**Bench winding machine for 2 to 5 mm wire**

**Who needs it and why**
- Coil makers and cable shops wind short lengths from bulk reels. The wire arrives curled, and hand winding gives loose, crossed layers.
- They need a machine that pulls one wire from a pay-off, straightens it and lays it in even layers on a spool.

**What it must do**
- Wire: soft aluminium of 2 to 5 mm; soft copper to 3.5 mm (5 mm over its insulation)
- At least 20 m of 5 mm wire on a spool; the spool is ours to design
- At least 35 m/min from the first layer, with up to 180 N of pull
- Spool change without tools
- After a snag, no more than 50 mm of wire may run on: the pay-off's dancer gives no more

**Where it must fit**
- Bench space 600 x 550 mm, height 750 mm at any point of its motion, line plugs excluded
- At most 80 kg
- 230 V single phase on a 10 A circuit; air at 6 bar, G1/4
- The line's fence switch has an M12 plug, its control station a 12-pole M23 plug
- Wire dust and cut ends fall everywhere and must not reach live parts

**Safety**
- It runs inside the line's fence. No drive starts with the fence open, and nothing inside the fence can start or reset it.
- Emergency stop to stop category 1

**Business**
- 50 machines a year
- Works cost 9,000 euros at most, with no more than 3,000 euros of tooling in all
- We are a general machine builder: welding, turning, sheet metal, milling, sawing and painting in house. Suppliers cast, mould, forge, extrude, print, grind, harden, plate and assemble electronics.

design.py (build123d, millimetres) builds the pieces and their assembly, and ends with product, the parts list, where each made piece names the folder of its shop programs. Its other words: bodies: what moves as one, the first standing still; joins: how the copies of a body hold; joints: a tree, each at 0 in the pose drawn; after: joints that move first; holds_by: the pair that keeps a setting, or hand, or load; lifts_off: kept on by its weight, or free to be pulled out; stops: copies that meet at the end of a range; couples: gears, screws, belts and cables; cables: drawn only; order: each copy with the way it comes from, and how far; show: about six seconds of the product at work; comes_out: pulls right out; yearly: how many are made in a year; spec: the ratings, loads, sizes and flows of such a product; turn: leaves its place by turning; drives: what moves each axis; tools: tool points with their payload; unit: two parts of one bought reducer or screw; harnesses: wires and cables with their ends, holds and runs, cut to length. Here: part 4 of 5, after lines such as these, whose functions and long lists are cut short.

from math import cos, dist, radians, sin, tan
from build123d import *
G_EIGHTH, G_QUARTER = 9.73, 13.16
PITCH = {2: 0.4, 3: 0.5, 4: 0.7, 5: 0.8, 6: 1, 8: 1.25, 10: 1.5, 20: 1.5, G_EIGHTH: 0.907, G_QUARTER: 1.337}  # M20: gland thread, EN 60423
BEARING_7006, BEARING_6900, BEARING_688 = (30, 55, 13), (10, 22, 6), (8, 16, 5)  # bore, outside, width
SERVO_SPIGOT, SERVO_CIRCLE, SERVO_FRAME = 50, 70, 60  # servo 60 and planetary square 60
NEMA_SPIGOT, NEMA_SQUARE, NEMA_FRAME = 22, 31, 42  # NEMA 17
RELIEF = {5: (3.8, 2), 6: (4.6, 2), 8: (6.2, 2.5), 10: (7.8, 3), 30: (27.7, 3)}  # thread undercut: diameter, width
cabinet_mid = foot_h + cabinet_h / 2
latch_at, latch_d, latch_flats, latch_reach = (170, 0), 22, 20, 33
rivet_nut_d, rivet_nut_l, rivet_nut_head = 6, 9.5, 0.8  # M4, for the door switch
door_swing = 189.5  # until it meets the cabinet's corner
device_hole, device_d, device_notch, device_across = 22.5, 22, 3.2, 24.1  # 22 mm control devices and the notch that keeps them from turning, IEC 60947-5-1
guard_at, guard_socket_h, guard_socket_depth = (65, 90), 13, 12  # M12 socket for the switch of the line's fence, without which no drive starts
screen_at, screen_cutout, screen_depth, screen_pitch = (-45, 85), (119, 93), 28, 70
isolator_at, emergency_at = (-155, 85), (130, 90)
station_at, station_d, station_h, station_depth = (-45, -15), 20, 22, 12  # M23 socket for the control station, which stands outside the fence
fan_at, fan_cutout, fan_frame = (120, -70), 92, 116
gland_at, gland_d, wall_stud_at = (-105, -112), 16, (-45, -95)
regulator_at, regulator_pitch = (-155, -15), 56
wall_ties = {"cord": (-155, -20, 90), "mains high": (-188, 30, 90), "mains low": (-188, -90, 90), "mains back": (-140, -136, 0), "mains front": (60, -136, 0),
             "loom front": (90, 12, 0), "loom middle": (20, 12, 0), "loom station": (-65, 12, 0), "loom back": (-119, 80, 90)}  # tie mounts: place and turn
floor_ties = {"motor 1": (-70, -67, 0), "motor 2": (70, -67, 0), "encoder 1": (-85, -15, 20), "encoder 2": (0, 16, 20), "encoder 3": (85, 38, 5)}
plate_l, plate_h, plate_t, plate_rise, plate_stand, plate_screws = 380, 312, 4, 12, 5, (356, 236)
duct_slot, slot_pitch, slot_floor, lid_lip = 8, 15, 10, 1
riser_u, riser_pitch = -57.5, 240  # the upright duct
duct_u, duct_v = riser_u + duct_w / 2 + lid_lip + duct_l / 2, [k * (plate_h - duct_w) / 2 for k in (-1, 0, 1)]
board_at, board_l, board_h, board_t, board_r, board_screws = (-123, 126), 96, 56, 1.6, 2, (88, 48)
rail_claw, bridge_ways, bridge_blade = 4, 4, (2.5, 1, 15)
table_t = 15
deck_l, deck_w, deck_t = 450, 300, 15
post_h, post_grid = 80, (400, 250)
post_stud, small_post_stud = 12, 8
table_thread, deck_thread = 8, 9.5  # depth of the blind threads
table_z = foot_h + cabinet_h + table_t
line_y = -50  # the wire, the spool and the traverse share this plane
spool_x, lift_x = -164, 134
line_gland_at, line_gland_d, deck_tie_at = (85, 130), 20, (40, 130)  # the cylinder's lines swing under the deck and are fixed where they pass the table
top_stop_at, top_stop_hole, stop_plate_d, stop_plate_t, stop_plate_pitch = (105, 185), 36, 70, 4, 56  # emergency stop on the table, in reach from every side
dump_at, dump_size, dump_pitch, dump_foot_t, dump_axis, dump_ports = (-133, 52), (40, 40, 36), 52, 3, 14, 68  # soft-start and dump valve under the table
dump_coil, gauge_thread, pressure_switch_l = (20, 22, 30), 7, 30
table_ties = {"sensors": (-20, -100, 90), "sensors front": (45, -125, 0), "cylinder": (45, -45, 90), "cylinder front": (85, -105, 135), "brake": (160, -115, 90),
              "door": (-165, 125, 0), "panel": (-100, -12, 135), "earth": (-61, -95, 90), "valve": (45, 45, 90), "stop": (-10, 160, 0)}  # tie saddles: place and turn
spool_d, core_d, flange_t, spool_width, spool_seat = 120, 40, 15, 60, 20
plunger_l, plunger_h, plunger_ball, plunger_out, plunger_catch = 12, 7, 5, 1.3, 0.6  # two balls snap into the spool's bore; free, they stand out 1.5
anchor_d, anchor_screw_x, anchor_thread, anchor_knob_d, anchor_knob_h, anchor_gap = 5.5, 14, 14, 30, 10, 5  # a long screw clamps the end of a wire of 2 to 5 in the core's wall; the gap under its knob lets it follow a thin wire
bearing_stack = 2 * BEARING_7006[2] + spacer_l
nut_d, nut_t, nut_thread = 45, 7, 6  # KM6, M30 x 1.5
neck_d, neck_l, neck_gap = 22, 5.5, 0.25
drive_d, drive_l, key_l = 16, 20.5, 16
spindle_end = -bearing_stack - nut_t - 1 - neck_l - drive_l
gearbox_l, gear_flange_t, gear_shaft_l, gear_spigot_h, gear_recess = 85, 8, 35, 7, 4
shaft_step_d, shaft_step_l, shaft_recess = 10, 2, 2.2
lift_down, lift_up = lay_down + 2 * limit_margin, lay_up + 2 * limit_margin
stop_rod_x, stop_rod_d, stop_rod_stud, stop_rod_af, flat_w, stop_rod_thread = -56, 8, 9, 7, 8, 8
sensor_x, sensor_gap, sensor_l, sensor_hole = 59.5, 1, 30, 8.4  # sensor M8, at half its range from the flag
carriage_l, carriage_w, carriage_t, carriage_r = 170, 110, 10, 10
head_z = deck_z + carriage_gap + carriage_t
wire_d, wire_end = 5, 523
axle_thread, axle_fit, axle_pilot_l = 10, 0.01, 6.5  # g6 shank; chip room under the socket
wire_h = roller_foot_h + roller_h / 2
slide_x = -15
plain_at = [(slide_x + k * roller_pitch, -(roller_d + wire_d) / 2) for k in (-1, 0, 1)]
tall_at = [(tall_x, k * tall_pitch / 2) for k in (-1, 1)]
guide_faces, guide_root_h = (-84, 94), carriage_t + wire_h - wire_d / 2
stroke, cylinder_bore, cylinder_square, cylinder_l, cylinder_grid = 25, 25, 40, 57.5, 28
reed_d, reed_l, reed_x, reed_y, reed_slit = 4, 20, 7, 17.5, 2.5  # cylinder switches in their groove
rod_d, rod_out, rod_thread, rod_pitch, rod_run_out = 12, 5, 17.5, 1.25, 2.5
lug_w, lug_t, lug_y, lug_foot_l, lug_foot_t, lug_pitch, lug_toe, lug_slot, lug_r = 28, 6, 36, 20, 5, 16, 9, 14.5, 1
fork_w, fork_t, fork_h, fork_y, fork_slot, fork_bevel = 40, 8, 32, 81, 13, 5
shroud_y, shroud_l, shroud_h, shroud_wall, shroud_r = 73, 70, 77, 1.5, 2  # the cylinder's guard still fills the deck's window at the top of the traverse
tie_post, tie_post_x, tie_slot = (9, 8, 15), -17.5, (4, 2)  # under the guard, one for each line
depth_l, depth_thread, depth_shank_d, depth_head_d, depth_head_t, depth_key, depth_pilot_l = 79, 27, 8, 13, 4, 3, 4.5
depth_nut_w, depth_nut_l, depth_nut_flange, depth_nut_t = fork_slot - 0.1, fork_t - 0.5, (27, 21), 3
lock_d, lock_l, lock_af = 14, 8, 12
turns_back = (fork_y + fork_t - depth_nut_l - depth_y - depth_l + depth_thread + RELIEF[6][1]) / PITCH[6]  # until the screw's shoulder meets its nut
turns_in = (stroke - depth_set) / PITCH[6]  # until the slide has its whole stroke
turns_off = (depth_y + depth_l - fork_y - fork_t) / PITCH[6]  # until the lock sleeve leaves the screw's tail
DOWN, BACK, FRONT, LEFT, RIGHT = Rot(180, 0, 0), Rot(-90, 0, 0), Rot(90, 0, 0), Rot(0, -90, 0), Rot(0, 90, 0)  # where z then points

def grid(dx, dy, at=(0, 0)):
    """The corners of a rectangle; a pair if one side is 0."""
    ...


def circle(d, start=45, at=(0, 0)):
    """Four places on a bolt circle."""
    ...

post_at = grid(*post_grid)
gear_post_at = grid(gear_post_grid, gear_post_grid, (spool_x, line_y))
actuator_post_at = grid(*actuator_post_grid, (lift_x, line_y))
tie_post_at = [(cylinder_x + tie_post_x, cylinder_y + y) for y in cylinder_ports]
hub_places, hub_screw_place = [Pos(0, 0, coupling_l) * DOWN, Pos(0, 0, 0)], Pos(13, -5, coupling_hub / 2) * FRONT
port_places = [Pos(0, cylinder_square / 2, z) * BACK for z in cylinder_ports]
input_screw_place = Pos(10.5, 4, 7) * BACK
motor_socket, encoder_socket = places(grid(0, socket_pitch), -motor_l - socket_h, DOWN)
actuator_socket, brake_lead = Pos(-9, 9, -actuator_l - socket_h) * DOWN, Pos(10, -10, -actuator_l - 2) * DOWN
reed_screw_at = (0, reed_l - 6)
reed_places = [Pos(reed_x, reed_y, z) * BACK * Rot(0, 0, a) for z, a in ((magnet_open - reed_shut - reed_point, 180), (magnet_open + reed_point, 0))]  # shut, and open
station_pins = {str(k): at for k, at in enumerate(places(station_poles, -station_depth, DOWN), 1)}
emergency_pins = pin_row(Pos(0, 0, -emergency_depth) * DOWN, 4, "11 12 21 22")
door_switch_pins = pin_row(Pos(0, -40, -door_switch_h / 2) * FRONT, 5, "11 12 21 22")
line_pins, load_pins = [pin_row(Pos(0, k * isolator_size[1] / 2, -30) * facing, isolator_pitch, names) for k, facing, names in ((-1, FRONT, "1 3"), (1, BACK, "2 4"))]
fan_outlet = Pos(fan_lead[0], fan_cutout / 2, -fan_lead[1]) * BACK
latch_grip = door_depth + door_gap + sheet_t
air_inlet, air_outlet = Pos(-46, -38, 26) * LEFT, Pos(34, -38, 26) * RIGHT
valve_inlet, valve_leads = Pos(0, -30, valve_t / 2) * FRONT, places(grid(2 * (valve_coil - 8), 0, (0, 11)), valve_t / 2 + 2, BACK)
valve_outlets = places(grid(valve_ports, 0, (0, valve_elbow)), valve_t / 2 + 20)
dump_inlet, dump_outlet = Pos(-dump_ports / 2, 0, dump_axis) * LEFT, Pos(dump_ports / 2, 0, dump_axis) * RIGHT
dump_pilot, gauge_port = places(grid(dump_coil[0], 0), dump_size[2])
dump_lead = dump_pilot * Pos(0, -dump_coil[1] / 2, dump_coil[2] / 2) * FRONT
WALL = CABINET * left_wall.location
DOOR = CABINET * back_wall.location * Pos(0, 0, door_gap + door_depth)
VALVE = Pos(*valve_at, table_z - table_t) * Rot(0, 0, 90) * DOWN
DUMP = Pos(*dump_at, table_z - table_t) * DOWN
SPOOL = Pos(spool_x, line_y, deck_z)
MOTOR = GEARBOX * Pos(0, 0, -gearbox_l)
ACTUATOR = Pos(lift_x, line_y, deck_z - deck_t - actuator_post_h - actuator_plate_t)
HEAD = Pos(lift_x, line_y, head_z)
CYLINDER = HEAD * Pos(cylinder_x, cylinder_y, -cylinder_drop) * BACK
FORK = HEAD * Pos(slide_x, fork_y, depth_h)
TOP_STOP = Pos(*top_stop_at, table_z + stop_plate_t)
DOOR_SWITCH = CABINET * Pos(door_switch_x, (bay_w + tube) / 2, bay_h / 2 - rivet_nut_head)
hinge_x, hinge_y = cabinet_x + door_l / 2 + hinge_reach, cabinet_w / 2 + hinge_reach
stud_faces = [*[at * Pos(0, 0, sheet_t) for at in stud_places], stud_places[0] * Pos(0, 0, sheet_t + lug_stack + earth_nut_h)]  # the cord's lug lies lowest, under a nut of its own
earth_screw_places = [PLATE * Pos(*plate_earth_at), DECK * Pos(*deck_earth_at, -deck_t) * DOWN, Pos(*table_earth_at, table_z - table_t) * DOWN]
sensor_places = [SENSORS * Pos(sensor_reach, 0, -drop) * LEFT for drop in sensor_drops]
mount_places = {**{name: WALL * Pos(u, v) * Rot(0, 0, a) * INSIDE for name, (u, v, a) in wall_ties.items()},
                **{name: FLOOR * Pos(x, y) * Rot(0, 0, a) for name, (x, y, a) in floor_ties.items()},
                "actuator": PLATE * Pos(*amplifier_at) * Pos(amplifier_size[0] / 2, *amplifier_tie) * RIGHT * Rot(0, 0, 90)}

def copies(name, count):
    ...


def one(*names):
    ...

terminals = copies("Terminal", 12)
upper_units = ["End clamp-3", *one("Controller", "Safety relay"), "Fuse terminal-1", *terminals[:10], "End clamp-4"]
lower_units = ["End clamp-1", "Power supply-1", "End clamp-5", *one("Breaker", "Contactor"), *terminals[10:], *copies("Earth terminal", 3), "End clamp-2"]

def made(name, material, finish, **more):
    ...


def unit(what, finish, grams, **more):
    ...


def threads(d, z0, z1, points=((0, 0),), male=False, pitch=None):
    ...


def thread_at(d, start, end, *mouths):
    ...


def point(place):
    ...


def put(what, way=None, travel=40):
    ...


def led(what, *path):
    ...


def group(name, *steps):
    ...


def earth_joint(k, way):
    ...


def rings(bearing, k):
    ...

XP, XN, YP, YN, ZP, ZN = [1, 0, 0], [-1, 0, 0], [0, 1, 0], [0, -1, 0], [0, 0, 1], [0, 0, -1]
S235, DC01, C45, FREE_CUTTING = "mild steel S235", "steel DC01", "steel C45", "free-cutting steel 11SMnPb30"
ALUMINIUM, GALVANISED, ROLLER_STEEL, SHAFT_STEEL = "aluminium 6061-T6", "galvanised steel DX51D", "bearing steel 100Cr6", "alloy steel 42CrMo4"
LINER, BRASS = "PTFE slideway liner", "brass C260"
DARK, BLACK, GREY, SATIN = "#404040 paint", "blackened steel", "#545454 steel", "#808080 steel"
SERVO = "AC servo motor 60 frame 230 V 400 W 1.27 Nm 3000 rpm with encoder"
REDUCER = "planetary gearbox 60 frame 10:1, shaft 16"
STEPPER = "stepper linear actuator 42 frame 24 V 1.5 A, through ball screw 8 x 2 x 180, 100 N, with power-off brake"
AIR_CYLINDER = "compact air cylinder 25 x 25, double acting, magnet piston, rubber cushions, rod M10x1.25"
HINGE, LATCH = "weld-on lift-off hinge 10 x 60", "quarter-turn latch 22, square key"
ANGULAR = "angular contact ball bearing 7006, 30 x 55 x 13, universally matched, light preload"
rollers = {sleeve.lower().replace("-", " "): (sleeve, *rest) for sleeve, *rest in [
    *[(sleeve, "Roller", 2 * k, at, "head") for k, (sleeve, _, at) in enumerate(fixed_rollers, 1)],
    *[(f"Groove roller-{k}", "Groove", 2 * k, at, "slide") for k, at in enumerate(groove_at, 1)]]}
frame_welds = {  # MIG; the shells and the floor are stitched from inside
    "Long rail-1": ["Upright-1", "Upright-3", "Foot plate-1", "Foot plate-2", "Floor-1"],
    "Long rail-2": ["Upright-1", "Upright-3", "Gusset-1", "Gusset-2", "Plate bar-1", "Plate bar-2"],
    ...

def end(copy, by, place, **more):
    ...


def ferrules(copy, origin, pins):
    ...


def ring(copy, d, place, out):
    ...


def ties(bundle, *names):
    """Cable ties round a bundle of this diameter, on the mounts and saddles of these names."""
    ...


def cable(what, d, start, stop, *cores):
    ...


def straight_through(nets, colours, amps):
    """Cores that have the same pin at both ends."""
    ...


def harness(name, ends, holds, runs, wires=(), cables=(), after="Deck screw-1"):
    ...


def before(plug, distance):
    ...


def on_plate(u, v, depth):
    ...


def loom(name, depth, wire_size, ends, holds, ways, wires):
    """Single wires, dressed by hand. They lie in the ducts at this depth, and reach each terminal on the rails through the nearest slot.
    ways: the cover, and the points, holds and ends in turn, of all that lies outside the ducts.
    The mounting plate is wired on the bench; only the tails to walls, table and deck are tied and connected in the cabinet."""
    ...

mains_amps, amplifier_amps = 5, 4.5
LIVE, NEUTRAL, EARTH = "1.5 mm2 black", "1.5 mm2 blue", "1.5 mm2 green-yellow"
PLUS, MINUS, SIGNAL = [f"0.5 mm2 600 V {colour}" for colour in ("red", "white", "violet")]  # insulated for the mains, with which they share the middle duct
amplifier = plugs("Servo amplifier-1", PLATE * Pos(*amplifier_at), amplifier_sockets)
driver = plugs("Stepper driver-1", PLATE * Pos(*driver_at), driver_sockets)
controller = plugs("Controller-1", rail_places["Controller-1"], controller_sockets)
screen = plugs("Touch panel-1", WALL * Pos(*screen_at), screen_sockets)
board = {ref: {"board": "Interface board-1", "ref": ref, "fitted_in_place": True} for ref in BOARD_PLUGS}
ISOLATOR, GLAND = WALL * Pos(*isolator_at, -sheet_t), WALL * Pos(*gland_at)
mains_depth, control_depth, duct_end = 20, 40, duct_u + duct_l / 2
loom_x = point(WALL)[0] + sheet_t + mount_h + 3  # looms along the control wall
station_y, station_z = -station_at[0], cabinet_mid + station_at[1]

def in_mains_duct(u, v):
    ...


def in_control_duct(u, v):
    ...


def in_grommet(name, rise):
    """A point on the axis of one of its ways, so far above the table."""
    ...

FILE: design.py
def on_wall(y):
    """A point of the control loom, level with the middle duct."""
    return loom_x + 3, y, cabinet_mid + plate_rise


harnesses = [
    harness("Mains cord",
            {"mains": {"by": "open", "at": point(GLAND * Pos(0, 0, 55)), "out": XP}, "sheath": {"by": "strip", "at": point(GLAND * Pos(0, 0, -20)), "along": XP},
             "Q1": ferrules("Main switch-1", ISOLATOR, line_pins), "stud": ring("Earth stud-1", 5, stud_faces[0], ZP)},
            {"gland": {"by": "Mains gland-1", "at": point(GLAND * Pos(0, 0, 12)), "along": XP}, **ties(6, "cord")},
            [["mains", 43, "gland", 32, "sheath"],
             {"via": ["sheath", (-205, 105, 88), (-205, 135, 105), (loom_x, 155, 140), "cord", (loom_x, 155, 205), (-213.5, 155, 235), "Q1"], "dressed": True, "cover": "sleeve"},
             {"via": ["sheath", (-165, 105, 88), (-165, 45, 88), (-165, 45, 145), (-241, 45, 145), "stud"], "dressed": True}],  # the earth core lets go last
            [("L", "sheath.1", "Q1.1", "1.5 mm2 brown", mains_amps), ("N", "sheath.2", "Q1.3", NEUTRAL, mains_amps), ("PE", "sheath.3", "stud.1", EARTH)],
            [cable("3x1.5 cable", 8, "mains", "sheath", *straight_through("L N PE", "brown blue green-yellow", mains_amps))]),
    loom("Mains", mains_depth, 3,
         {"Q1": ferrules("Main switch-1", ISOLATOR, load_pins), "T1": amplifier["mains"], "stud": ring("Earth stud-1", 5, stud_faces[3], ZN),
          **{name: ring(copy, 4, at, out) for name, copy, at, out in zip(("plate", "deck", "table"), copies("Earth screw", 3), earth_screw_places, (XN, XP, YN))}},
         ties(6, "mains high", "mains low", "mains back", "mains front", "earth"),
         [("sleeve", "Q1", (-213.5, 155, 338), (loom_x, 188, 338), "mains high", "mains low", (loom_x, 188, 64), "mains back", (loom_x, 25, 64), "mains front",
           (loom_x, -120, 64), (loom_x, *in_mains_duct(0, duct_v[0])[1:]), in_mains_duct(duct_end, duct_v[0])),
          (None, "stud", (-234, 45, 78), (loom_x, 25, 64)),
          (None, in_mains_duct(riser_u, duct_v[0])), (None, in_mains_duct(riser_u, duct_v[2])),
          ("sleeve", in_mains_duct(riser_u, -120), before(amplifier["mains"], 35), "T1"),
          (None, in_mains_duct(riser_u, -105), in_mains_duct(riser_u - 20, -105), on_plate(riser_u - 42, -105, 2.5), "plate"),
          ("ties", in_mains_duct(duct_u - slot_pitch, duct_v[2]), on_plate(duct_u - slot_pitch, 162, mains_depth + 14), (-61, -125, 374), "earth", (-61, -70, 370)),
          (None, (-61, -70, 370), (-61, -35, 377.5), "table"),
          (None, (-61, -70, 370), (-45, -50, 369), in_grommet("earth", -26), in_grommet("earth", post_h - 2.5), "deck")],
         [("L1", "Q1.2", "F1:2", LIVE, mains_amps), ("N1", "Q1.4", "F1:4", NEUTRAL, mains_amps),
          ("L2", "X11:3", "G1:L", LIVE, 0.5), ("N2", "X12:3", "G1:N", NEUTRAL, 0.5), ("L3", "K1:2", "T1.1", LIVE, amplifier_amps), ("N3", "K1:4", "T1.2", NEUTRAL, amplifier_amps),
          *[("PE", a, b, EARTH) for a, b in (("PE3:3", "stud"), ("PE3:4", "plate"), ("PE2:3", "table"), ("PE2:4", "deck"), ("PE1:3", "T1.3"), ("PE1:4", "G1:PE"))]]),
    loom("Mains links", mains_depth, 3, {}, {}, [],
         [("L2", "F1:1", "X11:1", LIVE, mains_amps), ("N2", "F1:3", "X12:1", NEUTRAL, mains_amps),
          ("L2", "X11:2", "K1:1", LIVE, amplifier_amps), ("N2", "X12:2", "K1:3", NEUTRAL, amplifier_amps)]),
    loom("Control", control_depth, 2.5,
         {"J1": board["J1"], "T1": amplifier["logic"], "T2": driver["supply"], "A2": screen["supply"], "fan": end("Filter fan-1", "lead", WALL * Pos(*fan_at) * fan_outlet),
          "S0": ferrules("Emergency stop-1", WALL * Pos(*emergency_at, 1), emergency_pins), "S4": ferrules("Door switch-1", DOOR_SWITCH, door_switch_pins),
          "S5": ferrules("Emergency stop-2", TOP_STOP, emergency_pins), "fence": end("Guard socket-1", "lead", WALL * Pos(*guard_at, -guard_socket_depth) * DOWN),
          "station": ferrules("Station socket-1", WALL * Pos(*station_at), station_pins) | {"by": "lead"},
          "Y4": end("Dump valve-1", "lead", DUMP * dump_lead), "B6": end("Pressure switch-1", "lead", DUMP * gauge_port * Pos(0, 0, pressure_switch_l))},
         ties(12, "loom front", "loom middle", "loom station") | ties(8, "loom back") | ties(6, "door", "stop"),
         [*[("ties", *path) for path in (
             (in_control_duct(duct_end, 0), in_control_duct(duct_end + 20, 0), on_wall(-130), "loom front", on_wall(-65), "loom middle", on_wall(station_y - 15), "loom station",
              on_wall(90), (loom_x + 1, 119, 212), "loom back", (loom_x, 119, 335), (-200, 125, 335), (-190, 125, 370), "door", (-140, 125, 370), (-117.5, 140, 335), "S4"),
             ((-140, 125, 370), (-100, 125, 370), (-50, 160, 370), "stop", (40, 160, 370), (70, 185, 325), (*top_stop_at, 325), "S5"),
             (on_wall(-130), (-186, -130, 260), (-186, -130, 290), "S0"), (on_wall(-65), (-208, -65, 250), (-208, -65, 290), "fence"),
             (on_wall(station_y - 15), (-192, station_y, 212), (-192, station_y, station_z), "station"), ((-200, 125, 335), (-143, 105, 329)))],
          (None, (-143, 105, 329), "Y4"), (None, (-143, 105, 329), (-123, 80, 294), (-123, dump_at[1], 294), "B6"),
          (None, on_wall(90), (-196, 81, 232), before(screen["supply"], 21), "A2"), (None, on_wall(-65), (-215, -82, 195), "fan"),
          (None, in_control_duct(riser_u, duct_v[1])), (None, in_control_duct(riser_u, duct_v[2])),
          (None, in_control_duct(riser_u, 105), in_control_duct(board_at[0], 104), "J1"),
          (None, in_control_duct(riser_u, 90), before(amplifier["logic"], 29), "T1"), (None, in_control_duct(riser_u, 60), before(driver["supply"], 23), "T2")],
         [("+24V_RAW", "G1:V2+", "F2:1", PLUS, 3), ("+24V", "F2:2", "X1:1", PLUS, 3), ("0V", "G1:V2-", "X5:3", MINUS, 3),
          ("0V>PE", "G1:V1-", "PE1:2", "0.5 mm2 green-yellow"), ("PE", "A1:FE", "PE2:2", "0.5 mm2 green-yellow"),
          *[("+24V", a, b, PLUS, amps) for a, b, amps in (
              ("X1:2", "A1:L+", 0.3), ("X1:3", "A1:2L+", 0.1), ("X2:1", "K2:A1", 0.1), ("X2:2", "K2:13", 0.15), ("X3:1", "K2:27", 0.02), ("X3:2", "K2:37", 0.02), ("X3:3", "K2:47", 1.9),
              ("X4:1", "J1.11", 0.1), ("X4:2", "T1.1", 0.3), ("X2:3", "T2.3", 0.1), ("X2:4", "A2.1", 0.2), ("X1:4", "fan.1", 0.13), ("X4:3", "station.7", 0.06), ("X4:4", "B6.1", 0.02))],
          *[("0V", a, b, MINUS, amps) for a, b, amps in (
              ("X5:1", "A1:M", 0.3), ("X5:2", "A1:1M", 0.05), ("X6:4", "A1:2M", 0.05), ("X6:1", "K2:A2", 0.1), ("X6:3", "K1:A2", 0.2), ("X7:1", "J1.10", 0.3), ("X7:2", "T1.2", 0.3),
              ("X6:2", "T1.6", 0.04), ("X8:1", "T2.2", 1.5), ("X8:2", "T2.4", 0.1), ("X8:3", "A2.2", 0.2), ("X5:4", "fan.2", 0.13), ("X7:3", "Y4.2", 0.1))],
          ("STO_1", "K2:28", "T1.4", PLUS, 0.02), ("STO_2", "K2:38", "T1.5", PLUS, 0.02),  # each safe-torque-off input has a contact to itself
          *[("+24V_SAFE", a, b, PLUS, amps) for a, b, amps in (("K2:48", "X9:4", 1.9), ("X9:2", "J1.1", 0.2), ("X9:1", "T2.1", 1.5), ("X9:3", "K1:A1", 0.2))],
          *[("READY", a, b, PLUS, amps) for a, b, amps in (("K2:14", "X10:1", 0.15), ("X10:2", "A1:I7", 0.02), ("X10:3", "T1.3", 0.02), ("X10:4", "Y4.1", 0.1))],  # T1.3 off: quick stop
          *[(net, a, b, SIGNAL, 0.02) for net, a, b in (
              # two channels: emergency stop on the wall, fence, emergency stop of the station, door, emergency stop on the table
              ("STOP_A1", "K2:S11", "S0.11"), ("STOP_A2", "S0.12", "fence.1"), ("STOP_A3", "fence.2", "station.1"),
              ("STOP_A4", "station.2", "S4.11"), ("STOP_A5", "S4.12", "S5.11"), ("STOP_A6", "S5.12", "K2:S12"),
              ("STOP_B1", "K2:S21", "S0.21"), ("STOP_B2", "S0.22", "fence.3"), ("STOP_B3", "fence.4", "station.3"),
              ("STOP_B4", "station.4", "S4.21"), ("STOP_B5", "S4.22", "S5.21"), ("STOP_B6", "S5.22", "K2:S22"),
              ("RESET_1", "K2:S33", "station.5"), ("RESET_2", "station.6", "K1:21"), ("RESET_3", "K1:22", "K2:S34"),  # a welded contactor blocks the reset
              ("OPEN", "J1.5", "A1:I0"), ("SHUT", "J1.6", "A1:I1"), ("TOP", "J1.7", "A1:I2"), ("HOME", "J1.8", "A1:I3"), ("BOTTOM", "J1.9", "A1:I4"),
              ("START", "station.8", "A1:I5"), ("HALT", "station.9", "A1:I6"), ("SNAG", "station.10", "A1:I8"), ("AIR", "B6.2", "A1:I9"),
              ("BRAKE", "A1:Q0", "J1.2"), ("RELEASE", "A1:Q1", "J1.3"), ("GRIP", "A1:Q2", "J1.4"))]]),

    harness("Motor cable", {"T1": amplifier["motor"], "M1": end("Servo motor case-1", "M12 power 4", MOTOR * motor_socket)}, ties(7, "motor 1", "motor 2"),
            [["T1", 115, "motor 2", 140, "motor 1", 145, "M1"]],
            cables=[cable("4x0.75 screened cable", 7, "T1", "M1", *straight_through("U V W PE", "brown black grey green-yellow", 2.6))]),
    harness("Encoder cable", {"T1": amplifier["encoder"], "M1": end("Servo motor case-1", "M12 8", MOTOR * encoder_socket)}, ties(5.5, "encoder 1", "encoder 2", "encoder 3"),
            [["T1", 145, (138, 38, 105), "encoder 3", 89, "encoder 2", 91, "encoder 1", 140, "M1"]],
            cables=[cable("6x0.14 screened cable", 5.5, "T1", "M1", *straight_through("ENC_5V ENC_0V CLOCK_P CLOCK_N DATA_P DATA_N", "brown white green yellow grey pink", 0.15))]),
    harness("Actuator cable", {"T2": driver["motor"], "M2": end("Actuator case-1", "M8 4", ACTUATOR * actuator_socket)}, ties(5.5, "actuator"), [["M2", 88, "actuator", 120, "T2"]],
            cables=[cable("4x0.34 screened cable", 5.5, "T2", "M2", *straight_through("PHASE_A1 PHASE_A2 PHASE_B1 PHASE_B2", "brown white blue black", 1.5))]),
    harness("Brake lead", {"Y2": end("Actuator case-1", "lead", ACTUATOR * brake_lead), "J4": board["J4"]}, ties(3.5, "brake"), [["Y2", 95, (146, -72, 352), "brake", 58, "J4"]],
            cables=[cable("2x0.14 cable", 3.5, "Y2", "J4", *straight_through("+VC BRAKE_COIL", "brown blue", 0.1))]),
    harness("Sensor leads", {"J2": board["J2"], **{f"B{k}": end(f"Proximity sensor-{k}", "lead", at * Pos(0, 0, sensor_l)) for k, at in enumerate(sensor_places, 1)}},
            {"branch": {"at": in_grommet("sensors", 6), "along": ZN}, "grommet": {"by": "Lead grommet-1", "at": in_grommet("sensors", -4), "along": ZN}, **ties(7.5, "sensors", "sensors front")},
            [["B1", 114, (-8, -50, 450), "branch"], ["B2", 82, (-4, -50, 427), "branch"], ["B3", 71, (-2, -50, 418), "branch"],
             ["branch", 10, "grommet", 74, (-19, -65, 362), "sensors", 80, "sensors front", 77, "J2"]],
            cables=[cable("3x0.14 cable", 3.5, f"B{k}", "J2", ("+VS", "1", str(3 * k - 2), "brown", 0.02), (net, "2", str(3 * k - 1), "black", 0.01), ("0V", "3", str(3 * k), "blue", 0.01))
                    for k, net in enumerate(("TOP", "HOME", "BOTTOM"), 1)]),
    harness("Drive bus 1", {"A1": controller["bus"], "T2": driver["bus in"]}, {}, [["A1", 125, (52, -62, 255), "T2"]], cables=[cable("Cat6", 4, "A1", "T2")]),
    harness("Drive bus 2", {"T2": driver["bus out"], "T1": amplifier["bus"]}, {}, [["T2", 115, (118, -125, 322), "T1"]], cables=[cable("Cat6", 4, "T2", "T1")]),
    harness("Panel link", {"A1": controller["panel"], "A2": screen["link"]}, ties(4, "panel"), [["A1", 165, "panel", 148, "A2"]], cables=[cable("Cat6", 4, "A1", "A2")]),
    harness("Air supply", {"unit": end("Filter regulator-1", "fitting", WALL * Pos(*regulator_at) * air_outlet), "dump": end("Dump valve-1", "fitting", DUMP * dump_inlet)}, {},
            [["unit", 355, (-262, 99, 147), (-244, 92, 147), (-205, 92, 152), (-165, 70, 230), (-198, 54, 335), "dump"]], cables=[cable("PU hose 6x4", 6, "unit", "dump")]),
    harness("Valve feed", {"dump": end("Dump valve-1", "fitting", DUMP * dump_outlet), "valve": end("Solenoid valve-1", "fitting", VALVE * valve_inlet)}, {},
            [["dump", 75, "valve"]], cables=[cable("PU hose 6x4", 6, "dump", "valve")]),
    harness("Cylinder lines",  # each hose lies in one braided sleeve with a switch's lead; both swing in a bow between the guard and the deck
            {"J3": board["J3"], **{coil: end("Solenoid valve-1", "lead", VALVE * at) for coil, at in zip(("Y1", "Y3"), valve_leads)},
             **{f"outlet {k}": end("Solenoid valve-1", "fitting", VALVE * at) for k, at in enumerate(valve_outlets, 1)},
             **{f"port {k}": end(f"Speed controller-{k}", "fitting", CYLINDER * at * Pos(0, 0, 20), after="Floating joint-1") for k, at in enumerate(port_places, 1)},
             **{f"B{k + 3}": end(f"Cylinder switch-{k}", "lead", CYLINDER * at * Pos(0, 0, 6)) for k, at in enumerate(reed_places, 1)}},
            {**ties(7.5, "valve", "cylinder", "cylinder front"), **ties(8, "deck"), "gland": {"by": "Line gland-1", "at": (*line_gland_at, table_z + 12), "along": ZN},
             "fork": {"at": (*line_gland_at, table_z - 30), "along": ZN},
             **{f"head {k}": {"tie": "Cylinder guard-1", "at": point(HEAD * Pos(*at, -carriage_t - shroud_h - tie_post[2] - 3.5)), "along": XN} for k, at in enumerate(tie_post_at, 1)}},
            [*[run for k, y, bow, swing, drop in ((1, 9, -32, 285, 185), (2, 50, -10, 220, 165)) for run in (
                [f"port {k}", 39, f"head {k}"], [f"B{k + 3}", 59, f"head {k}"],
                {"via": [f"head {k}", swing, (40, y, 428), (bow, (y + deck_tie_at[1]) / 2, 448), (22, deck_tie_at[1], 464), "deck"], "cover": "braid"},
                ["fork", drop, (54, 68 + 8 * k, 294 + 8 * k), f"outlet {k}"])],
             ["deck", 85, "gland", 42, "fork"], ["fork", 125, (68, 108, 338), "valve"], ["Y3", 61, "valve"], ["valve", 92, "cylinder"],
             ["Y1", 44, "cylinder"], ["cylinder", 78, "cylinder front", 85, "J3"]],
            cables=[*[cable("PU hose 4x2.5", 4, f"outlet {k}", f"port {k}") for k in (1, 2)],
                    *[cable("2x0.14 cable", 3.5, coil, "J3", ("+VC", "1", str(pin), "brown", 0.1), (net, "2", str(pin + 1), "blue", 0.1))
                      for coil, net, pin in (("Y1", "RELEASE_COIL", 1), ("Y3", "GRIP_COIL", 3))],
                    *[cable("2x0.14 robot cable", 2.7, switch, "J3", ("+VS", "1", str(pin + 1), "brown", 0.01), (net, "2", str(pin), "blue", 0.01))
                      for switch, net, pin in (("B4", "SHUT", 7), ("B5", "OPEN", 5))]]),
    harness("Door earth", {"door": ring("Earth stud-2", 5, stud_faces[1], ZN), "floor": ring("Earth stud-3", 5, stud_faces[2], YP)}, {},
            [["door", 230, "floor"]], [("PE", "floor.1", "door.1", "2.5 mm2 flex green-yellow")], after="@door"),
]


product = {
    "name": "Wire winding machine",
    "yearly": 50,
    "pieces": {
        **made("Upright", S235, DARK), **made("Long rail", S235, DARK), **made("Door rail", S235, DARK), **made("Cross rail", S235, DARK),
        **made("Foot plate", S235, DARK), **made("Gusset", S235, DARK), **made("Plate bar", S235, DARK), **made("Door rim", S235, DARK),
        **made("Floor", DC01, DARK), **made("Front shell", DC01, DARK), **made("Rear shell", DC01, DARK), **made("Door", DC01, DARK),
        **made("Window cover", DC01, DARK), **made("Drive cover", DC01, DARK), **made("Stop plate", S235, "yellow paint"), **made("Shaft cup", "PA12", "black plastic"),
        **made("Lift gasket", "foam", "#404040 rubber"), **made("Drive gasket", "foam", "#404040 rubber"),
        **made("Mounting plate", GALVANISED, "zinc steel"), **made("Sensor bracket", ALUMINIUM, "#6e6e6e anodised aluminium"),
        **made("Interface board", "FR4", "green plastic"),
        **made("Table", S235, "#999700 paint", threads=threads(8, 0, -table_t, post_at) + threads(line_gland_d, 0, -table_t, [line_gland_at])),
        **made("Deck", ALUMINIUM, "#6e6e6e anodised aluminium", threads=threads(5, -deck_t, deck_thread - deck_t, gear_post_at + actuator_post_at)),
        **made("Deck post", FREE_CUTTING, BLACK, threads=threads(8, 0, -post_stud, male=True)),
        **made("Gearbox post", FREE_CUTTING, BLACK, threads=threads(5, 0, -small_post_stud, male=True)),
        **made("Actuator post", FREE_CUTTING, BLACK, threads=threads(5, 0, -small_post_stud, male=True)),
        **made("Spool", ALUMINIUM, "#40440a anodised aluminium", threads=threads(6, spool_width + 2 * flange_t, spool_width + flange_t, [(anchor_screw_x, 0)])),
        **made("Wire clamp screw", FREE_CUTTING, BLACK, threads=threads(6, -RELIEF[6][1], -RELIEF[6][1] - anchor_thread, male=True)),
        **made("Spindle", SHAFT_STEEL, "steel", threads=threads(BEARING_7006[0], -bearing_stack, spindle_end + drive_l + neck_l, male=True, pitch=1.5)),
        **made("Bearing housing", C45, "#634830 paint"), **made("Bearing cover", C45, "#634830 paint"),
        **made("Outer spacer", C45, "steel"), **made("Inner spacer", C45, "steel"),
        **made("Gearbox plate", S235, "#54584a paint"), **made("Actuator plate", S235, BLACK),
        **made("Stop rod", FREE_CUTTING, BLACK, threads=threads(6, 0, stop_rod_stud, male=True)), **made("Sensor flag", FREE_CUTTING, BLACK),
        **made("Carriage", ALUMINIUM, "#8e5267 anodised aluminium", threads=threads(10, 0, -carriage_t, plain_at + tall_at) + threads(6, -carriage_t, 0, [(stop_rod_x, 0)])),
        **made("Wire guide", C45, BLACK), **made("Exit guide", C45, BLACK), **made("Gib", SHAFT_STEEL, GREY), **made("Gib shim", BRASS, "brass"), **made("Drive lug", C45, BLACK),
        **made("Plain roller", ROLLER_STEEL, "#5c624f steel"), **made("Tall roller", ROLLER_STEEL, "#485070 steel"), **made("Groove roller", ROLLER_STEEL, GREY),
        **made("Roller foot", FREE_CUTTING, BLACK), **made("Tall roller foot", FREE_CUTTING, "#50145a steel", folder="roller_foot"),
        **made("Short spacer", FREE_CUTTING, "steel"), **made("Tall spacer", FREE_CUTTING, "steel"), **made("Groove spacer", FREE_CUTTING, "steel"),
        **made("Short axle", C45, SATIN, threads=threads(10, 2, -axle_thread, male=True)),
        **made("Tall axle", C45, SATIN, threads=threads(10, 2, -axle_thread, male=True)),
        **made("Slide", SHAFT_STEEL, "#2e4862 steel"), **made("Slide liner", LINER, "dark grey plastic"), **made("Cylinder guard", "PA12", "black plastic"),
        **made("Cylinder bracket", ALUMINIUM, "#0c335c anodised aluminium"), **made("Floating joint", C45, BLACK),
        **made("Depth screw", SHAFT_STEEL, GREY, threads=threads(6, depth_thread - depth_l, -depth_l, male=True)),
        **made("Depth nut", C45, GREY, threads=threads(6, -depth_nut_l, depth_nut_t)),
        **made("Lock sleeve", FREE_CUTTING, GREY, threads=threads(6, 0, lock_l)),

        "Servo motor case": unit(SERVO, "black paint", 1100), "Servo motor shaft": unit(SERVO, "steel", 300),
        "Gearbox case": unit(REDUCER, "#6e4a22 paint", 750, threads=threads(5, -gearbox_l, 12 - gearbox_l, circle(SERVO_CIRCLE))),
        "Gearbox output": unit(REDUCER, "steel", 350), "Gearbox input": unit(REDUCER, "steel", 100, threads=thread_at(4, 5, 13, input_screw_place)),
        "Coupling hub": unit("steel clamping hub of a jaw coupling, size 19, 40 x 50, bore 16 with keyway", "steel", 165, threads=thread_at(5, 6, 18, hub_screw_place)),
        "Coupling spider": unit("backlash-free spider of a jaw coupling, size 19, 98 Shore A, 21 Nm, 42 Nm peak", "red rubber", 7, material="rubber PU"),
        "Parallel key": unit("parallel key DIN 6885 A 5 x 5 x 16", "steel", 3),
        "Ball plunger": unit("short spring ball plunger M8 x 12, ball 5, stroke 1.5, 30 to 50 N, with locking patch", "steel", 3, threads=threads(8, 0, -plunger_l, male=True)),
        "Spindle bearing outer": unit(ANGULAR, "steel", 75), "Spindle bearing inner": unit(ANGULAR, "steel", 40),
        "Bearing nut": unit("self-locking bearing nut KM6 M30x1.5", "steel", 40, threads=threads(30, 0, nut_t, pitch=1.5)),
        "Shaft seal": unit("radial shaft seal 38 x 52 x 7 NBR", "black rubber", 8, material="rubber NBR"),
        "Actuator case": unit(STEPPER, "#4f4275 paint", 550, threads=threads(3, 0, -5, grid(NEMA_SQUARE, NEMA_SQUARE))),
        "Actuator rod": unit(STEPPER, "steel", 72, threads=threads(4, 0, -8)),
        "Ball bushing": unit("linear ball bushing LMH16UU, oval flange, 16 x 28 x 37", GREY, 105),
        "Long ball bushing": unit("double-length linear ball bushing LMH16LUU, oval flange, 16 x 28 x 70", GREY, 190),
        "Guide shaft": unit("hardened linear shaft 16 g6 x 100, step 10 x 2, tapped M5", GREY, 156, threads=threads(5, shaft_step_l, shaft_step_l - 12)),
        "Long guide shaft": unit("hardened linear shaft 16 g6 x 140, step 10 x 2, tapped M5", GREY, 219, threads=threads(5, shaft_step_l, shaft_step_l - 12)),
        "Buffer": unit("polyurethane buffer 14 x 7, push-on for an 8 rod", "black rubber", 1.1, material="rubber PU"),
        "Proximity sensor": unit("inductive proximity sensor M8 x 30, 24 V PNP, range 2, with lead", "chrome", 15, threads=threads(8, 0, sensor_l, male=True, pitch=1)),
        "Cylinder body": unit(AIR_CYLINDER, "aluminium", 170, threads=thread_at(5, 0, 4.5, *port_places)),
        "Cylinder rod": unit(AIR_CYLINDER, "chrome", 55, threads=threads(10, -rod_out, -rod_out - rod_thread, male=True, pitch=rod_pitch)),
        "Speed controller": unit("meter-out speed controller M5, push-in 4", "chrome", 7, threads=threads(5, 0, -3.5, male=True)),
        "Cylinder switch": unit("cylinder reed switch 24 V for a round groove of 4, with lead", "black plastic", 0.5, threads=threads(2, -reed_d / 2, reed_d / 2, [reed_screw_at])),
        "Roller pin": unit("hardened and ground pin 8 h6 x 28", "steel", 11),
        "Shim": unit("shim washer 8 x 10.5 x 0.5", "steel", 0.2),

        "Foot": unit("levelling foot 40, M10 x 30", "black plastic", 50, threads=threads(10, 12, 42, male=True)),
        "Tube plug": unit("push-in plug for square tube 30 x 30 x 2", "black plastic", 3, material="LDPE"),
        "Hinge pin half": unit(HINGE, DARK, 23, material=S235), "Hinge eye half": unit(HINGE, DARK, 17, material=S235),
        "Door gasket": unit("self-adhesive EPDM foam strip 10 x 5", "black rubber", 10, material="foam"),
        "Latch housing": unit(LATCH, "chrome", 30, threads=threads(latch_d, 0, -12, male=True, pitch=1.5)),
        "Latch insert": unit(LATCH, "chrome", 10, threads=threads(4, -latch_grip - 3, 7 - latch_grip)),
        "Latch cam": unit("cam 33 with lead-in wings for quarter-turn latch", "zinc steel", 29),
        "Latch nut": unit("latch nut M22x1.5", "zinc steel", 8, threads=threads(latch_d, 0, 4, pitch=1.5)),
        "Door switch": unit("tongue interlock switch 24 V, 2 NC with positive opening, IEC 60947-5-1", "red plastic", 60),
        "Switch tongue": unit("angled tongue of the interlock switch", "steel", 11),
        "Rivet nut": unit("blind rivet nut M4, flat head", "zinc steel", 1.5, threads=threads(4, rivet_nut_l / 2, rivet_nut_head + rivet_nut_l)),
        "Filter fan": unit("filter fan 24 V 3 W, 92 cut-out, clip-in", "grey plastic", 200), "Outlet filter": unit("outlet filter, 92 cut-out, clip-in", "grey plastic", 70),
        "Touch panel": unit("touch panel 4.3 inch 24 V 5 W", "black plastic", 250, threads=threads(4, -screen_depth, 8 - screen_depth, grid(0, screen_pitch))),
        "Panel yoke": unit("fixing yoke of the touch panel", "zinc steel", 40),
        "Emergency stop": unit("emergency stop button 22 mm 24 V, 2 NC", "red plastic", 50, threads=threads(device_d, 0, -16, male=True, pitch=1)),
        "Emergency plate": unit("emergency stop backing plate 60", "yellow plastic", 3),
        "Button nut": unit("panel nut M22x1", "black plastic", 3, threads=threads(device_d, 0, 4, pitch=1)),
        "Main switch handle": unit("padlockable handle for main switch, 22 mm centre fixing", "red plastic", 40, threads=threads(device_d, 0, -12, male=True, pitch=1)),
        "Main switch": unit("main switch 2-pole 230 V 16 A", "black plastic", 90, threads=threads(device_d, 0, -12, pitch=1)),
        "Guard socket": unit("M12 panel socket, 4 poles, 24 V, M16x1.5 fixing, with leads", "chrome", 20,
                             threads=threads(gland_d, 0, -guard_socket_depth, male=True, pitch=1.5) + threads(12, guard_socket_h, guard_socket_h - 9, pitch=1)),
        "Station socket": unit("M23 panel socket, 12 poles, 24 V, M20x1.5 fixing, with leads", "chrome", 45, threads=threads(station_d, 0, -station_depth, male=True)),
        "Station nut": unit("locknut M20x1.5", "chrome", 6, threads=threads(station_d, 0, 4)),
        "Gland nut": unit("gland locknut M16x1.5", "grey plastic", 2, threads=threads(gland_d, 0, 5, pitch=1.5)),
        "Filter regulator": unit("air filter-regulator G1/4 with dump valve, gauge and bracket, 10 bar", "light grey paint", 300,
                                 threads=thread_at(G_QUARTER, 0, 12.5, air_inlet)),
        "Solenoid valve": unit("5/2 double solenoid valve, bistable, 24 V 2.5 W with leads, push-in fittings and silencers", "aluminium", 190),
        "Dump valve": unit("3/2 soft-start and dump solenoid valve, normally closed, 24 V 2.5 W with suppressor and leads, push-in fittings and silencer", "aluminium", 230,
                           threads=thread_at(G_EIGHTH, 0, gauge_thread + 1, gauge_port)),
        "Pressure switch": unit("pressure switch G1/8, 24 V, closed above 5.5 bar, with leads", "brass", 35, threads=threads(G_EIGHTH, 0, -gauge_thread, male=True)),
        "Hose grommet": unit("grommet 7 x 12 x 1.5", "black rubber", 1, material="rubber"),
        "Line gland": unit("cable gland M20x1.5 with four-hole insert", "black plastic", 10, threads=threads(line_gland_d, 0, -9, male=True)),
        "Lead grommet": unit("slit two-way cable grommet for a hole of 22", "black rubber", 4, material="rubber"),
        "Servo amplifier": unit("servo amplifier 230 V 400 W, EtherCAT, with mains filter, braking resistor and two-channel safe torque off", "light grey plastic", 1000),
        "Stepper driver": unit("stepper driver 24 V 2 A, EtherCAT, separate logic supply", "black paint", 250),
        "Power supply": unit("DIN rail power supply 230 V to 24 V 100 W", "dark grey plastic", 270),
        "Safety relay": unit("safety relay 24 V, two channels, 1 NO instant and 3 NO delayed 0.5 s", "yellow plastic", 180),
        "Controller": unit("programmable controller 24 V, 10 inputs, 4 outputs, EtherCAT and Ethernet", "dark grey plastic", 350),
        "Contactor": unit("contactor 230 V 9 A, coil 24 V", "grey plastic", 220), "Breaker": unit("circuit breaker 2-pole 230 V C10", "white plastic", 220),
        "Coil suppressor": unit("plug-on varistor across the contactor's coil, A1 to A2, 24 V", "grey plastic", 8),
        "Fuse terminal": unit("fuse terminal with 4 A fuse", "black plastic", 18), "Terminal": unit("four-wire feed-through terminal 2.5 mm2", "grey plastic", 12),
        "Earth terminal": unit("four-wire earth terminal 2.5 mm2", "green plastic", 15), "End clamp": unit("DIN rail end clip", "grey plastic", 5),
        "Stud washer": unit("toothed lock washer DIN 6798 A 5.3", "zinc steel", 0.3), "Screw washer": unit("toothed lock washer DIN 6798 A 4.3", "zinc steel", 0.2),
        "Terminal bridge": unit("plug-in bridge, 4 ways at 5.2", "red plastic", 3), "DIN rail": unit("DIN rail 35 x 7.5 x 200", "zinc steel", 68),
        "Duct": unit("slotted wiring duct 25 x 60 x 225", "grey plastic", 50), "Duct lid": unit("clip-on lid for wiring duct 25 x 225", "grey plastic", 14),
        "Riser duct": unit("slotted wiring duct 25 x 60 x 312", "grey plastic", 65), "Riser lid": unit("clip-on lid for wiring duct 25 x 156", "grey plastic", 10),
        "Tie mount": unit("self-adhesive cable tie mount 19 x 19", "black plastic", 1, material="PA6"), "Tie saddle": unit("cable tie saddle 16 x 12 for M4", "black plastic", 1, material="PA6"),

        **{name: {"bought": size} for size, names in {
            "BEARING 6900": ["Roller bearing outer", "Roller bearing inner"], "BEARING 688": ["Groove bearing outer", "Groove bearing inner"],
            "ISO4762 M3x10": ["Actuator screw", "Depth nut screw"], "ISO4762 M4x8": ["Amplifier screw"], "ISO4762 M4x10": ["Lug screw", "Input screw"],
            "ISO4762 M4x12": ["Bushing screw"], "ISO4762 M4x16": ["Cover screw", "Sensor bracket screw"], "ISO4762 M4x40": ["Door switch screw"], "ISO4762 M5x10": ["Plate screw"],
            "ISO4762 M5x14": ["Gearbox screw", "Actuator plate screw", "Coupling screw", "Gearbox plate screw"], "ISO4762 M5x16": ["Housing screw", "Motor screw"],
            "ISO4762 M5x40": ["Bracket screw"], "ISO4762 M5x60": ["Cylinder screw"], "ISO4762 M6x14": ["Table screw"], "ISO4762 M8x20": ["Deck screw"],
            "ISO10642 M4x10": ["Guide screw", "Flag screw"], "ISO10642 M4x16": ["Gib screw", "Rod end screw"],
            "ISO7380 M3x6": ["Board screw", "Guard screw"], "ISO7380 M3x25": ["Valve screw"], "ISO7380 M4x6": ["Rail screw", "Duct screw"],
            "ISO7380 M4x8": ["Earth screw", "Latch screw", "Yoke screw", "Saddle screw", "Window cover screw", "Tongue screw"],
            "ISO7380 M4x10": ["Stop plate screw", "Dump valve screw"], "ISO7380 M5x12": ["Shaft screw"],
            "ISO7380 M5x10": ["Regulator screw"], "ISO4026 M2x4": ["Switch screw"], "ISO2338 8x16": ["Drive pin"],
            "ISO4032 M4": ["Tongue nut"], "ISO4032 M5": ["Earth nut", "Regulator nut"], "ISO4035 M8x1": ["Sensor nut"], "ISO4035 M10": ["Foot nut"],
            "ISO7089 M5": ["Lug washer"], "STUD M5x20": ["Earth stud"], "STANDOFF M3x10": ["Standoff"], "GLAND M16": ["Mains gland"]}.items() for name in names},
    },
    # A module of a winding line: spool and rollers stand inside the line's fence, whose switch must be plugged in and shut before a drive starts
    # Reset, start, stop and an emergency stop are on the line's control station, outside the fence and 850 or more from the spool; its lines end at the station socket
    #   nothing inside the fence can reset or start the machine: the touch panel only takes the settings, while the fence is open and the drives are off
    # It stands on its levelling feet; in use four M8 screws from under the bench also hold it down
    "bodies": {
        "frame": ["Table-1"],
        "spool": [*one("Spindle", "Spool", "Wire clamp screw", "Inner spacer", "Bearing nut", "Coupling spider", "Gearbox output"), *copies("Ball plunger", 2),
                  *copies("Drive pin", 2), *copies("Spindle bearing inner", 2), *copies("Coupling hub", 2), *copies("Coupling screw", 2), *copies("Parallel key", 2)],
        "rotor": one("Servo motor shaft", "Gearbox input", "Input screw"),
        "head": [*one("Carriage", "Actuator rod", "Rod end screw", "Stop rod", "Sensor flag", "Flag screw", "Cylinder bracket", "Cylinder body", "Cylinder guard", "Depth nut",
                      "Long guide shaft", "Wire guide", "Exit guide"),
                 *[copy for name, count in {"Buffer": 2, "Guide shaft": 3, "Shaft screw": 4, "Guide screw": 4, "Roller foot": 3, "Tall roller foot": 2,
                                            "Roller bearing inner": 10, "Short spacer": 3, "Tall spacer": 2, "Short axle": 3, "Tall axle": 2, "Gib": 2, "Gib shim": 2, "Gib screw": 4,
                                            "Bracket screw": 2, "Cylinder screw": 4, "Speed controller": 2, "Cylinder switch": 2, "Switch screw": 2, "Guard screw": 4,
                                            "Depth nut screw": 2}.items() for copy in copies(name, count)]],
        "slide": [*one("Slide", "Drive lug", "Floating joint", "Cylinder rod"), *copies("Lug screw", 2), *copies("Roller pin", 2), *copies("Shim", 4),
                  *copies("Groove bearing inner", 4), *copies("Groove spacer", 2), *copies("Slide liner", 4)],
        "depth screw": one("Depth screw"),
        "lock sleeve": one("Lock sleeve"),
        **{name: [sleeve, rings(bearing, k - 1)[0], rings(bearing, k)[0]] for name, (sleeve, bearing, k, _, _) in rollers.items()},
        "door": [*one("Door", "Door gasket", "Latch housing", "Latch nut", "Outlet filter", "Switch tongue"), *copies("Tongue screw", 2), *copies("Tongue nut", 2),
                 *copies("Hinge eye half", 2), "Earth stud-2", "Stud washer-2", "Lug washer-2", "Earth nut-2"],
        "latch": one("Latch insert", "Latch cam", "Latch screw"),
    },
    "joins": [
        *[[a, b, "weld"] for a, others in frame_welds.items() for b in others],
        ["Door gasket-1", "Door-1", "glue"], ["Outlet filter-1", "Door-1", "clamp"], ["Filter fan-1", "Rear shell-1", "clamp"],  # both filters clip in by latches that aren't drawn
        *[[copy, sheet, "press"] for copy, sheet in zip(copies("Earth stud", 3), one("Rear shell", "Door", "Floor"))],
        *[[f"Tie mount-{k}", "Rear shell-1" if name in wall_ties else "Floor-1" if name in floor_ties else "Servo amplifier-1", "glue"] for k, name in enumerate(mount_places, 1)],
        *[[f"Terminal bridge-{k // bridge_ways + 1}", copy, "press"] for k, copy in enumerate(terminals[:8])], ["Coil suppressor-1", "Contactor-1", "press"],
        *[[copy, "Mounting plate-1", "press"] for copy in copies("Standoff", 5)],
        *[[copy, "Door rail-1", "crimp"] for copy in copies("Rivet nut", 2)],
        ["Lead grommet-1", "Table-1", "press"], ["Shaft cup-1", "Table-1", "glue"], ["Lift gasket-1", "Window cover-1", "glue"], ["Drive gasket-1", "Drive cover-1", "glue"],
        *[[f"Tube plug-{k}", f"Upright-{k}", "press"] for k in range(1, 5)],
        *[[copy, "DIN rail-1", "snap"] for copy in lower_units], *[[copy, "DIN rail-2", "snap"] for copy in upper_units],
        *[[f"Duct lid-{k}", f"Duct-{k}", "clamp"] for k in (1, 2, 3)], *[[copy, "Riser duct-1", "clamp"] for copy in copies("Riser lid", 2)],  # the lids clip over a bead that isn't drawn
        ["Shaft seal-1", "Bearing housing-1", "press"],
        *[[copy, "Spindle-1", "press"] for copy in copies("Drive pin", 2) + copies("Spindle bearing inner", 2)], *[["Spool-1", copy, "snap"] for copy in copies("Ball plunger", 2)],
        ["Coupling hub-1", "Spindle-1", "clamp"], ["Coupling hub-2", "Gearbox output-1", "clamp"], ["Gearbox input-1", "Servo motor shaft-1", "clamp"],
        *[["Coupling spider-1", copy, "press"] for copy in copies("Coupling hub", 2)],
        *[[copy, "Stop rod-1", "press"] for copy in copies("Buffer", 2)],
        *[[copy, "Slide-1", "press"] for copy in copies("Roller pin", 2)], *[[copy, "Slide-1", "glue"] for copy in copies("Slide liner", 4)],
        *[[rings(bearing, n)[0], sleeve, "press"] for sleeve, bearing, k, _, _ in rollers.values() for n in (k - 1, k)],
    ],
    "joints": [
        {"name": "spool", "type": "hinge", "on": "frame", "moves": "spool", "at": point(SPOOL), "axis": ZN},
        {"name": "rotor", "type": "hinge", "on": "frame", "moves": "rotor", "at": point(MOTOR), "axis": ZN},
        {"name": "traverse", "type": "slide", "on": "frame", "moves": "head", "at": point(HEAD), "axis": ZP, "range": [-lift_down, lift_up]},
        {"name": "slide", "type": "slide", "on": "head", "moves": "slide", "at": point(HEAD * Pos(slide_x, lug_y)), "axis": YN, "range": [0, stroke],
         "after": {"lock": 360 * turns_in, "depth": 360 * turns_in}},
        {"name": "depth", "type": "screw", "on": "head", "moves": "depth screw", "at": point(FORK), "axis": YN, "pitch": PITCH[6],
         "range": [-360 * turns_back, 360 * turns_in], "after": {"lock": 360 * turns_in}, "holds_by": ["Lock sleeve-1", "Depth nut-1"]},
        {"name": "lock", "type": "screw", "on": "depth screw", "moves": "lock sleeve", "at": point(FORK * Pos(0, fork_t + depth_nut_t)), "axis": YP, "pitch": PITCH[6],
         "range": [0, 360 * turns_off], "comes_out": True, "holds_by": ["Lock sleeve-1", "Depth nut-1"]},
        *[{"name": name, "type": "hinge", "on": on, "moves": name, "at": point(HEAD * Pos(*at, wire_h)), "axis": ZP} for name, (_, _, _, at, on) in rollers.items()],
        {"name": "door", "type": "hinge", "on": "frame", "moves": "door", "at": [hinge_x, hinge_y, cabinet_mid], "axis": ZN, "range": [0, door_swing],
         "after": {"latch": 90}, "lifts_off": True, "holds_by": "hand"},
        {"name": "latch", "type": "hinge", "on": "door", "moves": "latch", "at": point(DOOR * Pos(*latch_at)), "axis": YP, "range": [0, 90], "holds_by": ["Latch cam-1", "Rear shell-1"]},
    ],
    "stops": [
        {"joint": "traverse", "at": -lift_down, "between": ["Buffer-1", "Deck-1"]}, {"joint": "traverse", "at": lift_up, "between": ["Buffer-2", "Deck-1"]},
        {"joint": "slide", "at": 0, "between": ["Cylinder rod-1", "Cylinder body-1"]}, {"joint": "slide", "at": stroke, "between": ["Slide-1", "Depth screw-1"]},
        {"joint": "depth", "at": -360 * turns_back, "between": ["Depth screw-1", "Depth nut-1"]}, {"joint": "depth", "at": 360 * turns_in, "between": ["Lock sleeve-1", "Depth nut-1"]},
        {"joint": "lock", "at": 0, "between": ["Lock sleeve-1", "Depth nut-1"]}, {"joint": "door", "at": door_swing, "between": ["Door-1", "Rear shell-1"]},
    ],
    "couples": [{"follows": "rotor", "drive": "spool", "ratio": 10, "between": ["Gearbox input-1", "Gearbox output-1"], "unit": True}],
    # Spool: 3000 rpm and 1.27 N m through 10:1 at 95% give 300 rpm and 12 N m; 5 mm wire runs at 42 to 108 m/min, with 200 N on the last layer
    #   that is the most it can pull; the pay-off's brake sets the tension, and on the inner layers the controller limits the torque to that pull
    #   it stops when the torque reaches this limit (a snag) or falls to idling (the wire has run out or broken)
    #   on a snag at the pay-off its dancer trips the stop sooner, and gives the 35 of wire that a full spool runs on
    #   200 N at the upper flange load the spigot's stem with 240 N; the plungers add 35 N to the spool's weight on the collar, and let go at 70
    #   it winds clockwise from above only: the wire leaves for the coil's near side, and turns its 5 to 14 degrees round the last plain roller
    # Traverse: one wire pitch a turn takes 25 mm/s; weight, seals and reversing ask 60 N; wire of 2 takes 58 of the 62 between the limits and the 66 between the buffers
    #   200 N on the raised head tip it with 22 N m; the long bushing bears 19.7 at rest, and each short one 4.2
    # Slide: 6 bar on a bore of 25 give 294 N, 52 under the wire; the liners take that couple on 37, so 250 N pass them at a friction of 0.06 and 205 N at 0.15:
    #   enough to bend soft copper of 3.5 (5 over its insulation) or soft aluminium of 5
    "drives": [
        {"joint": "spool", "by": ["Servo motor case-1", "Servo motor shaft-1"], "rated": 12, "peak": 36, "speed": 1800, "brake": False},
        {"joint": "traverse", "by": ["Actuator case-1", "Actuator rod-1"], "rated": 100, "peak": 100, "speed": 30, "brake": True},
        {"joint": "slide", "by": ["Cylinder body-1", "Cylinder rod-1"], "rated": 294, "peak": 294, "speed": 100, "brake": False},
    ],
    "tools": [{"on": "Spool-1", "at": point(SPOOL * Pos(0, 0, spool_seat + flange_t + spool_width / 2)), "payload_kg": 4.5},  # a full coil of copper
              {"on": "Exit guide-1", "at": point(HEAD * Pos(guide_faces[0], 0, wire_h)), "payload_kg": 0.5}],  # the hanging span of wire
    "cables": [{"d": wire_d, "finish": "#627446 plastic", "through": [["head", [x, line_y, head_z + wire_h], XP] for x in (spool_x + core_d / 2, wire_end)]}],
    # Supplies
    #   230 V 5 A from the cord: gland, main switch, breaker; then contactor to servo amplifier (4.5 A), and power supply
    #   earth from the cord to the wall's stud, on to the earth terminals, and from these to mounting plate, amplifier, power supply, table and deck; a strap bonds the door
    #   24 V 4 A from the power supply through the fuse terminal: controller, touch panel, safety relay, logic of both drives, interface board, fan
    #   24 V through the safety relay's three delayed contacts: one for each safe-torque-off input; one for contactor coil with its varistor, stepper's power stage, valve and brake outputs
    #   its instant contact drops the dump valve and starts the amplifier's quick stop: a full spool stands in 0.05 s, and power goes off after 0.5 s (stop category 1)
    #   air at 6 bar: filter regulator, 6 mm hoses, dump valve and 5/2 valve under the table, two 4 mm hoses through a gland, speed controllers
    #   an emergency stop, an open fence or a power cut vents the cylinder and frees the slide; air comes back only after the reset, and slowly
    # Loads and inputs
    #   servo motor 2.6 A with its encoder: amplifier; actuator 1.5 A: stepper driver; both follow the controller over EtherCAT
    #   brake and two valve coils, 0.1 A each, three proximity sensors and two cylinder switches: interface board
    #   two emergency stops, fence socket, door switch, the station's emergency stop and reset, dump valve 0.1 A: safety relay
    #   the station's start and stop, the pay-off's snag switch, pressure switch and, over Ethernet, touch panel: controller
    #   the spool turns only while the pressure switch sees 5.5 bar and the slide is shut; the slide's switch is set once for all depths
    "harnesses": harnesses,
    # The screws and studs of spool drive, traverse and head, and the floating joint, go in with medium thread locker; the wire clamp screw and the depth screw stay free
    "order": [
        put("Long rail-1"), put("Upright-1", XN), put("Upright-3", XP), put(["Cross rail-1", "Cross rail-3"], YP), put(["Upright-2", "Upright-4"], YP), put("Long rail-3", YP),
        group("floor", put("Floor-1"), put("Earth stud-3", ZN)), group("rear shell", put("Rear shell-1"), put("Earth stud-1", XN)),  # clinched while a press still reaches them
        put(copies("Foot plate", 4), ZN), put("@floor", ZP, 340), put(copies("Plate bar", 2), ZP),
        put(["Long rail-2", "Door rail-1"], ZP), put(["Cross rail-2", "Cross rail-4"], ZP), put(copies("Gusset", 4), ZP),
        put("Front shell-1", [1, -1, 0]), put("@rear shell", [-1, 1, 0]), put("Door rim-1", YP), put(copies("Hinge pin half", 2), YP),
        group("door", put("Door-1"), put("Earth stud-2", YP), put(copies("Hinge eye half", 2), XP), *earth_joint(2, YN),
              put("Door gasket-1", YN), put(one("Latch housing", "Latch insert"), YP), put("Latch nut-1", YN),
              put("Switch tongue-1", YN), put(copies("Tongue screw", 2), YP), put(copies("Tongue nut", 2), YN)),
        *[step for k in range(1, 5) for step in (group(f"foot {k}", put(f"Foot-{k}"), put(f"Foot nut-{k}", ZP)), put(f"@foot {k}", ZN))], put(copies("Tube plug", 4), ZN),

        group("controls", put("Mounting plate-1"), put(copies("Standoff", 5), YN),
              put([*copies("DIN rail", 2), *copies("Duct", 3), *one("Riser duct", "Interface board", "Screw washer")], YP),
              put([*copies("Rail screw", 4), *copies("Duct screw", 8), *copies("Board screw", 5), "Earth screw-1"], YP, 70),
              put(one("Servo amplifier", "Stepper driver"), YP, 70), put(copies("Amplifier screw", 4), YP, 180),
              *[put(copy, YP, 120) for copy in lower_units + upper_units], put(["Coil suppressor-1", *copies("Terminal bridge", 2)], YP, 120)),
        put(copies("Tie mount", len(wall_ties)), XP, 200), *earth_joint(1, XP), *earth_joint(4, XP), *earth_joint(3, ZP),
        led("@controls", [0, 100, 0], [0, 0, 340]), put(copies("Plate screw", 4), YP, 70),
        put(copies("Tie mount", len(mount_places))[len(wall_ties):], ZP), put("Emergency plate-1", XN),
        put(one("Touch panel", "Station socket", "Emergency stop", "Main switch handle", "Filter fan",
                "Mains gland", "Guard socket", "Hose grommet", "Filter regulator"), XN, 60),
        put([*one("Button nut", "Station nut", "Main switch"), *copies("Gland nut", 2)], XP, 50), led("Panel yoke-1", [40, 0, 0], [0, 0, 160]), put(copies("Yoke screw", 2), XP),
        put(copies("Regulator screw", 2), XN), put(copies("Regulator nut", 2), XP),
        led(copies("Rivet nut", 2), [0, 0, -40], [0, 40, 0]), led("Door switch-1", [0, -50, 0], [0, 0, 80]), led(copies("Door switch screw", 2), [0, 0, -40], [0, 40, 0]),
        group("table", put("Table-1"), put(["Solenoid valve-1", "Dump valve-1", "Window cover-1", "Drive cover-1", "Screw washer-3", *copies("Tie saddle", len(table_ties))], ZN),
              put(["Earth screw-3", "Pressure switch-1", *copies("Valve screw", 2), *copies("Dump valve screw", 2), *copies("Window cover screw", 4), *copies("Saddle screw", len(table_ties))], ZN),
              put(one("Lift gasket", "Drive gasket"), ZP)),
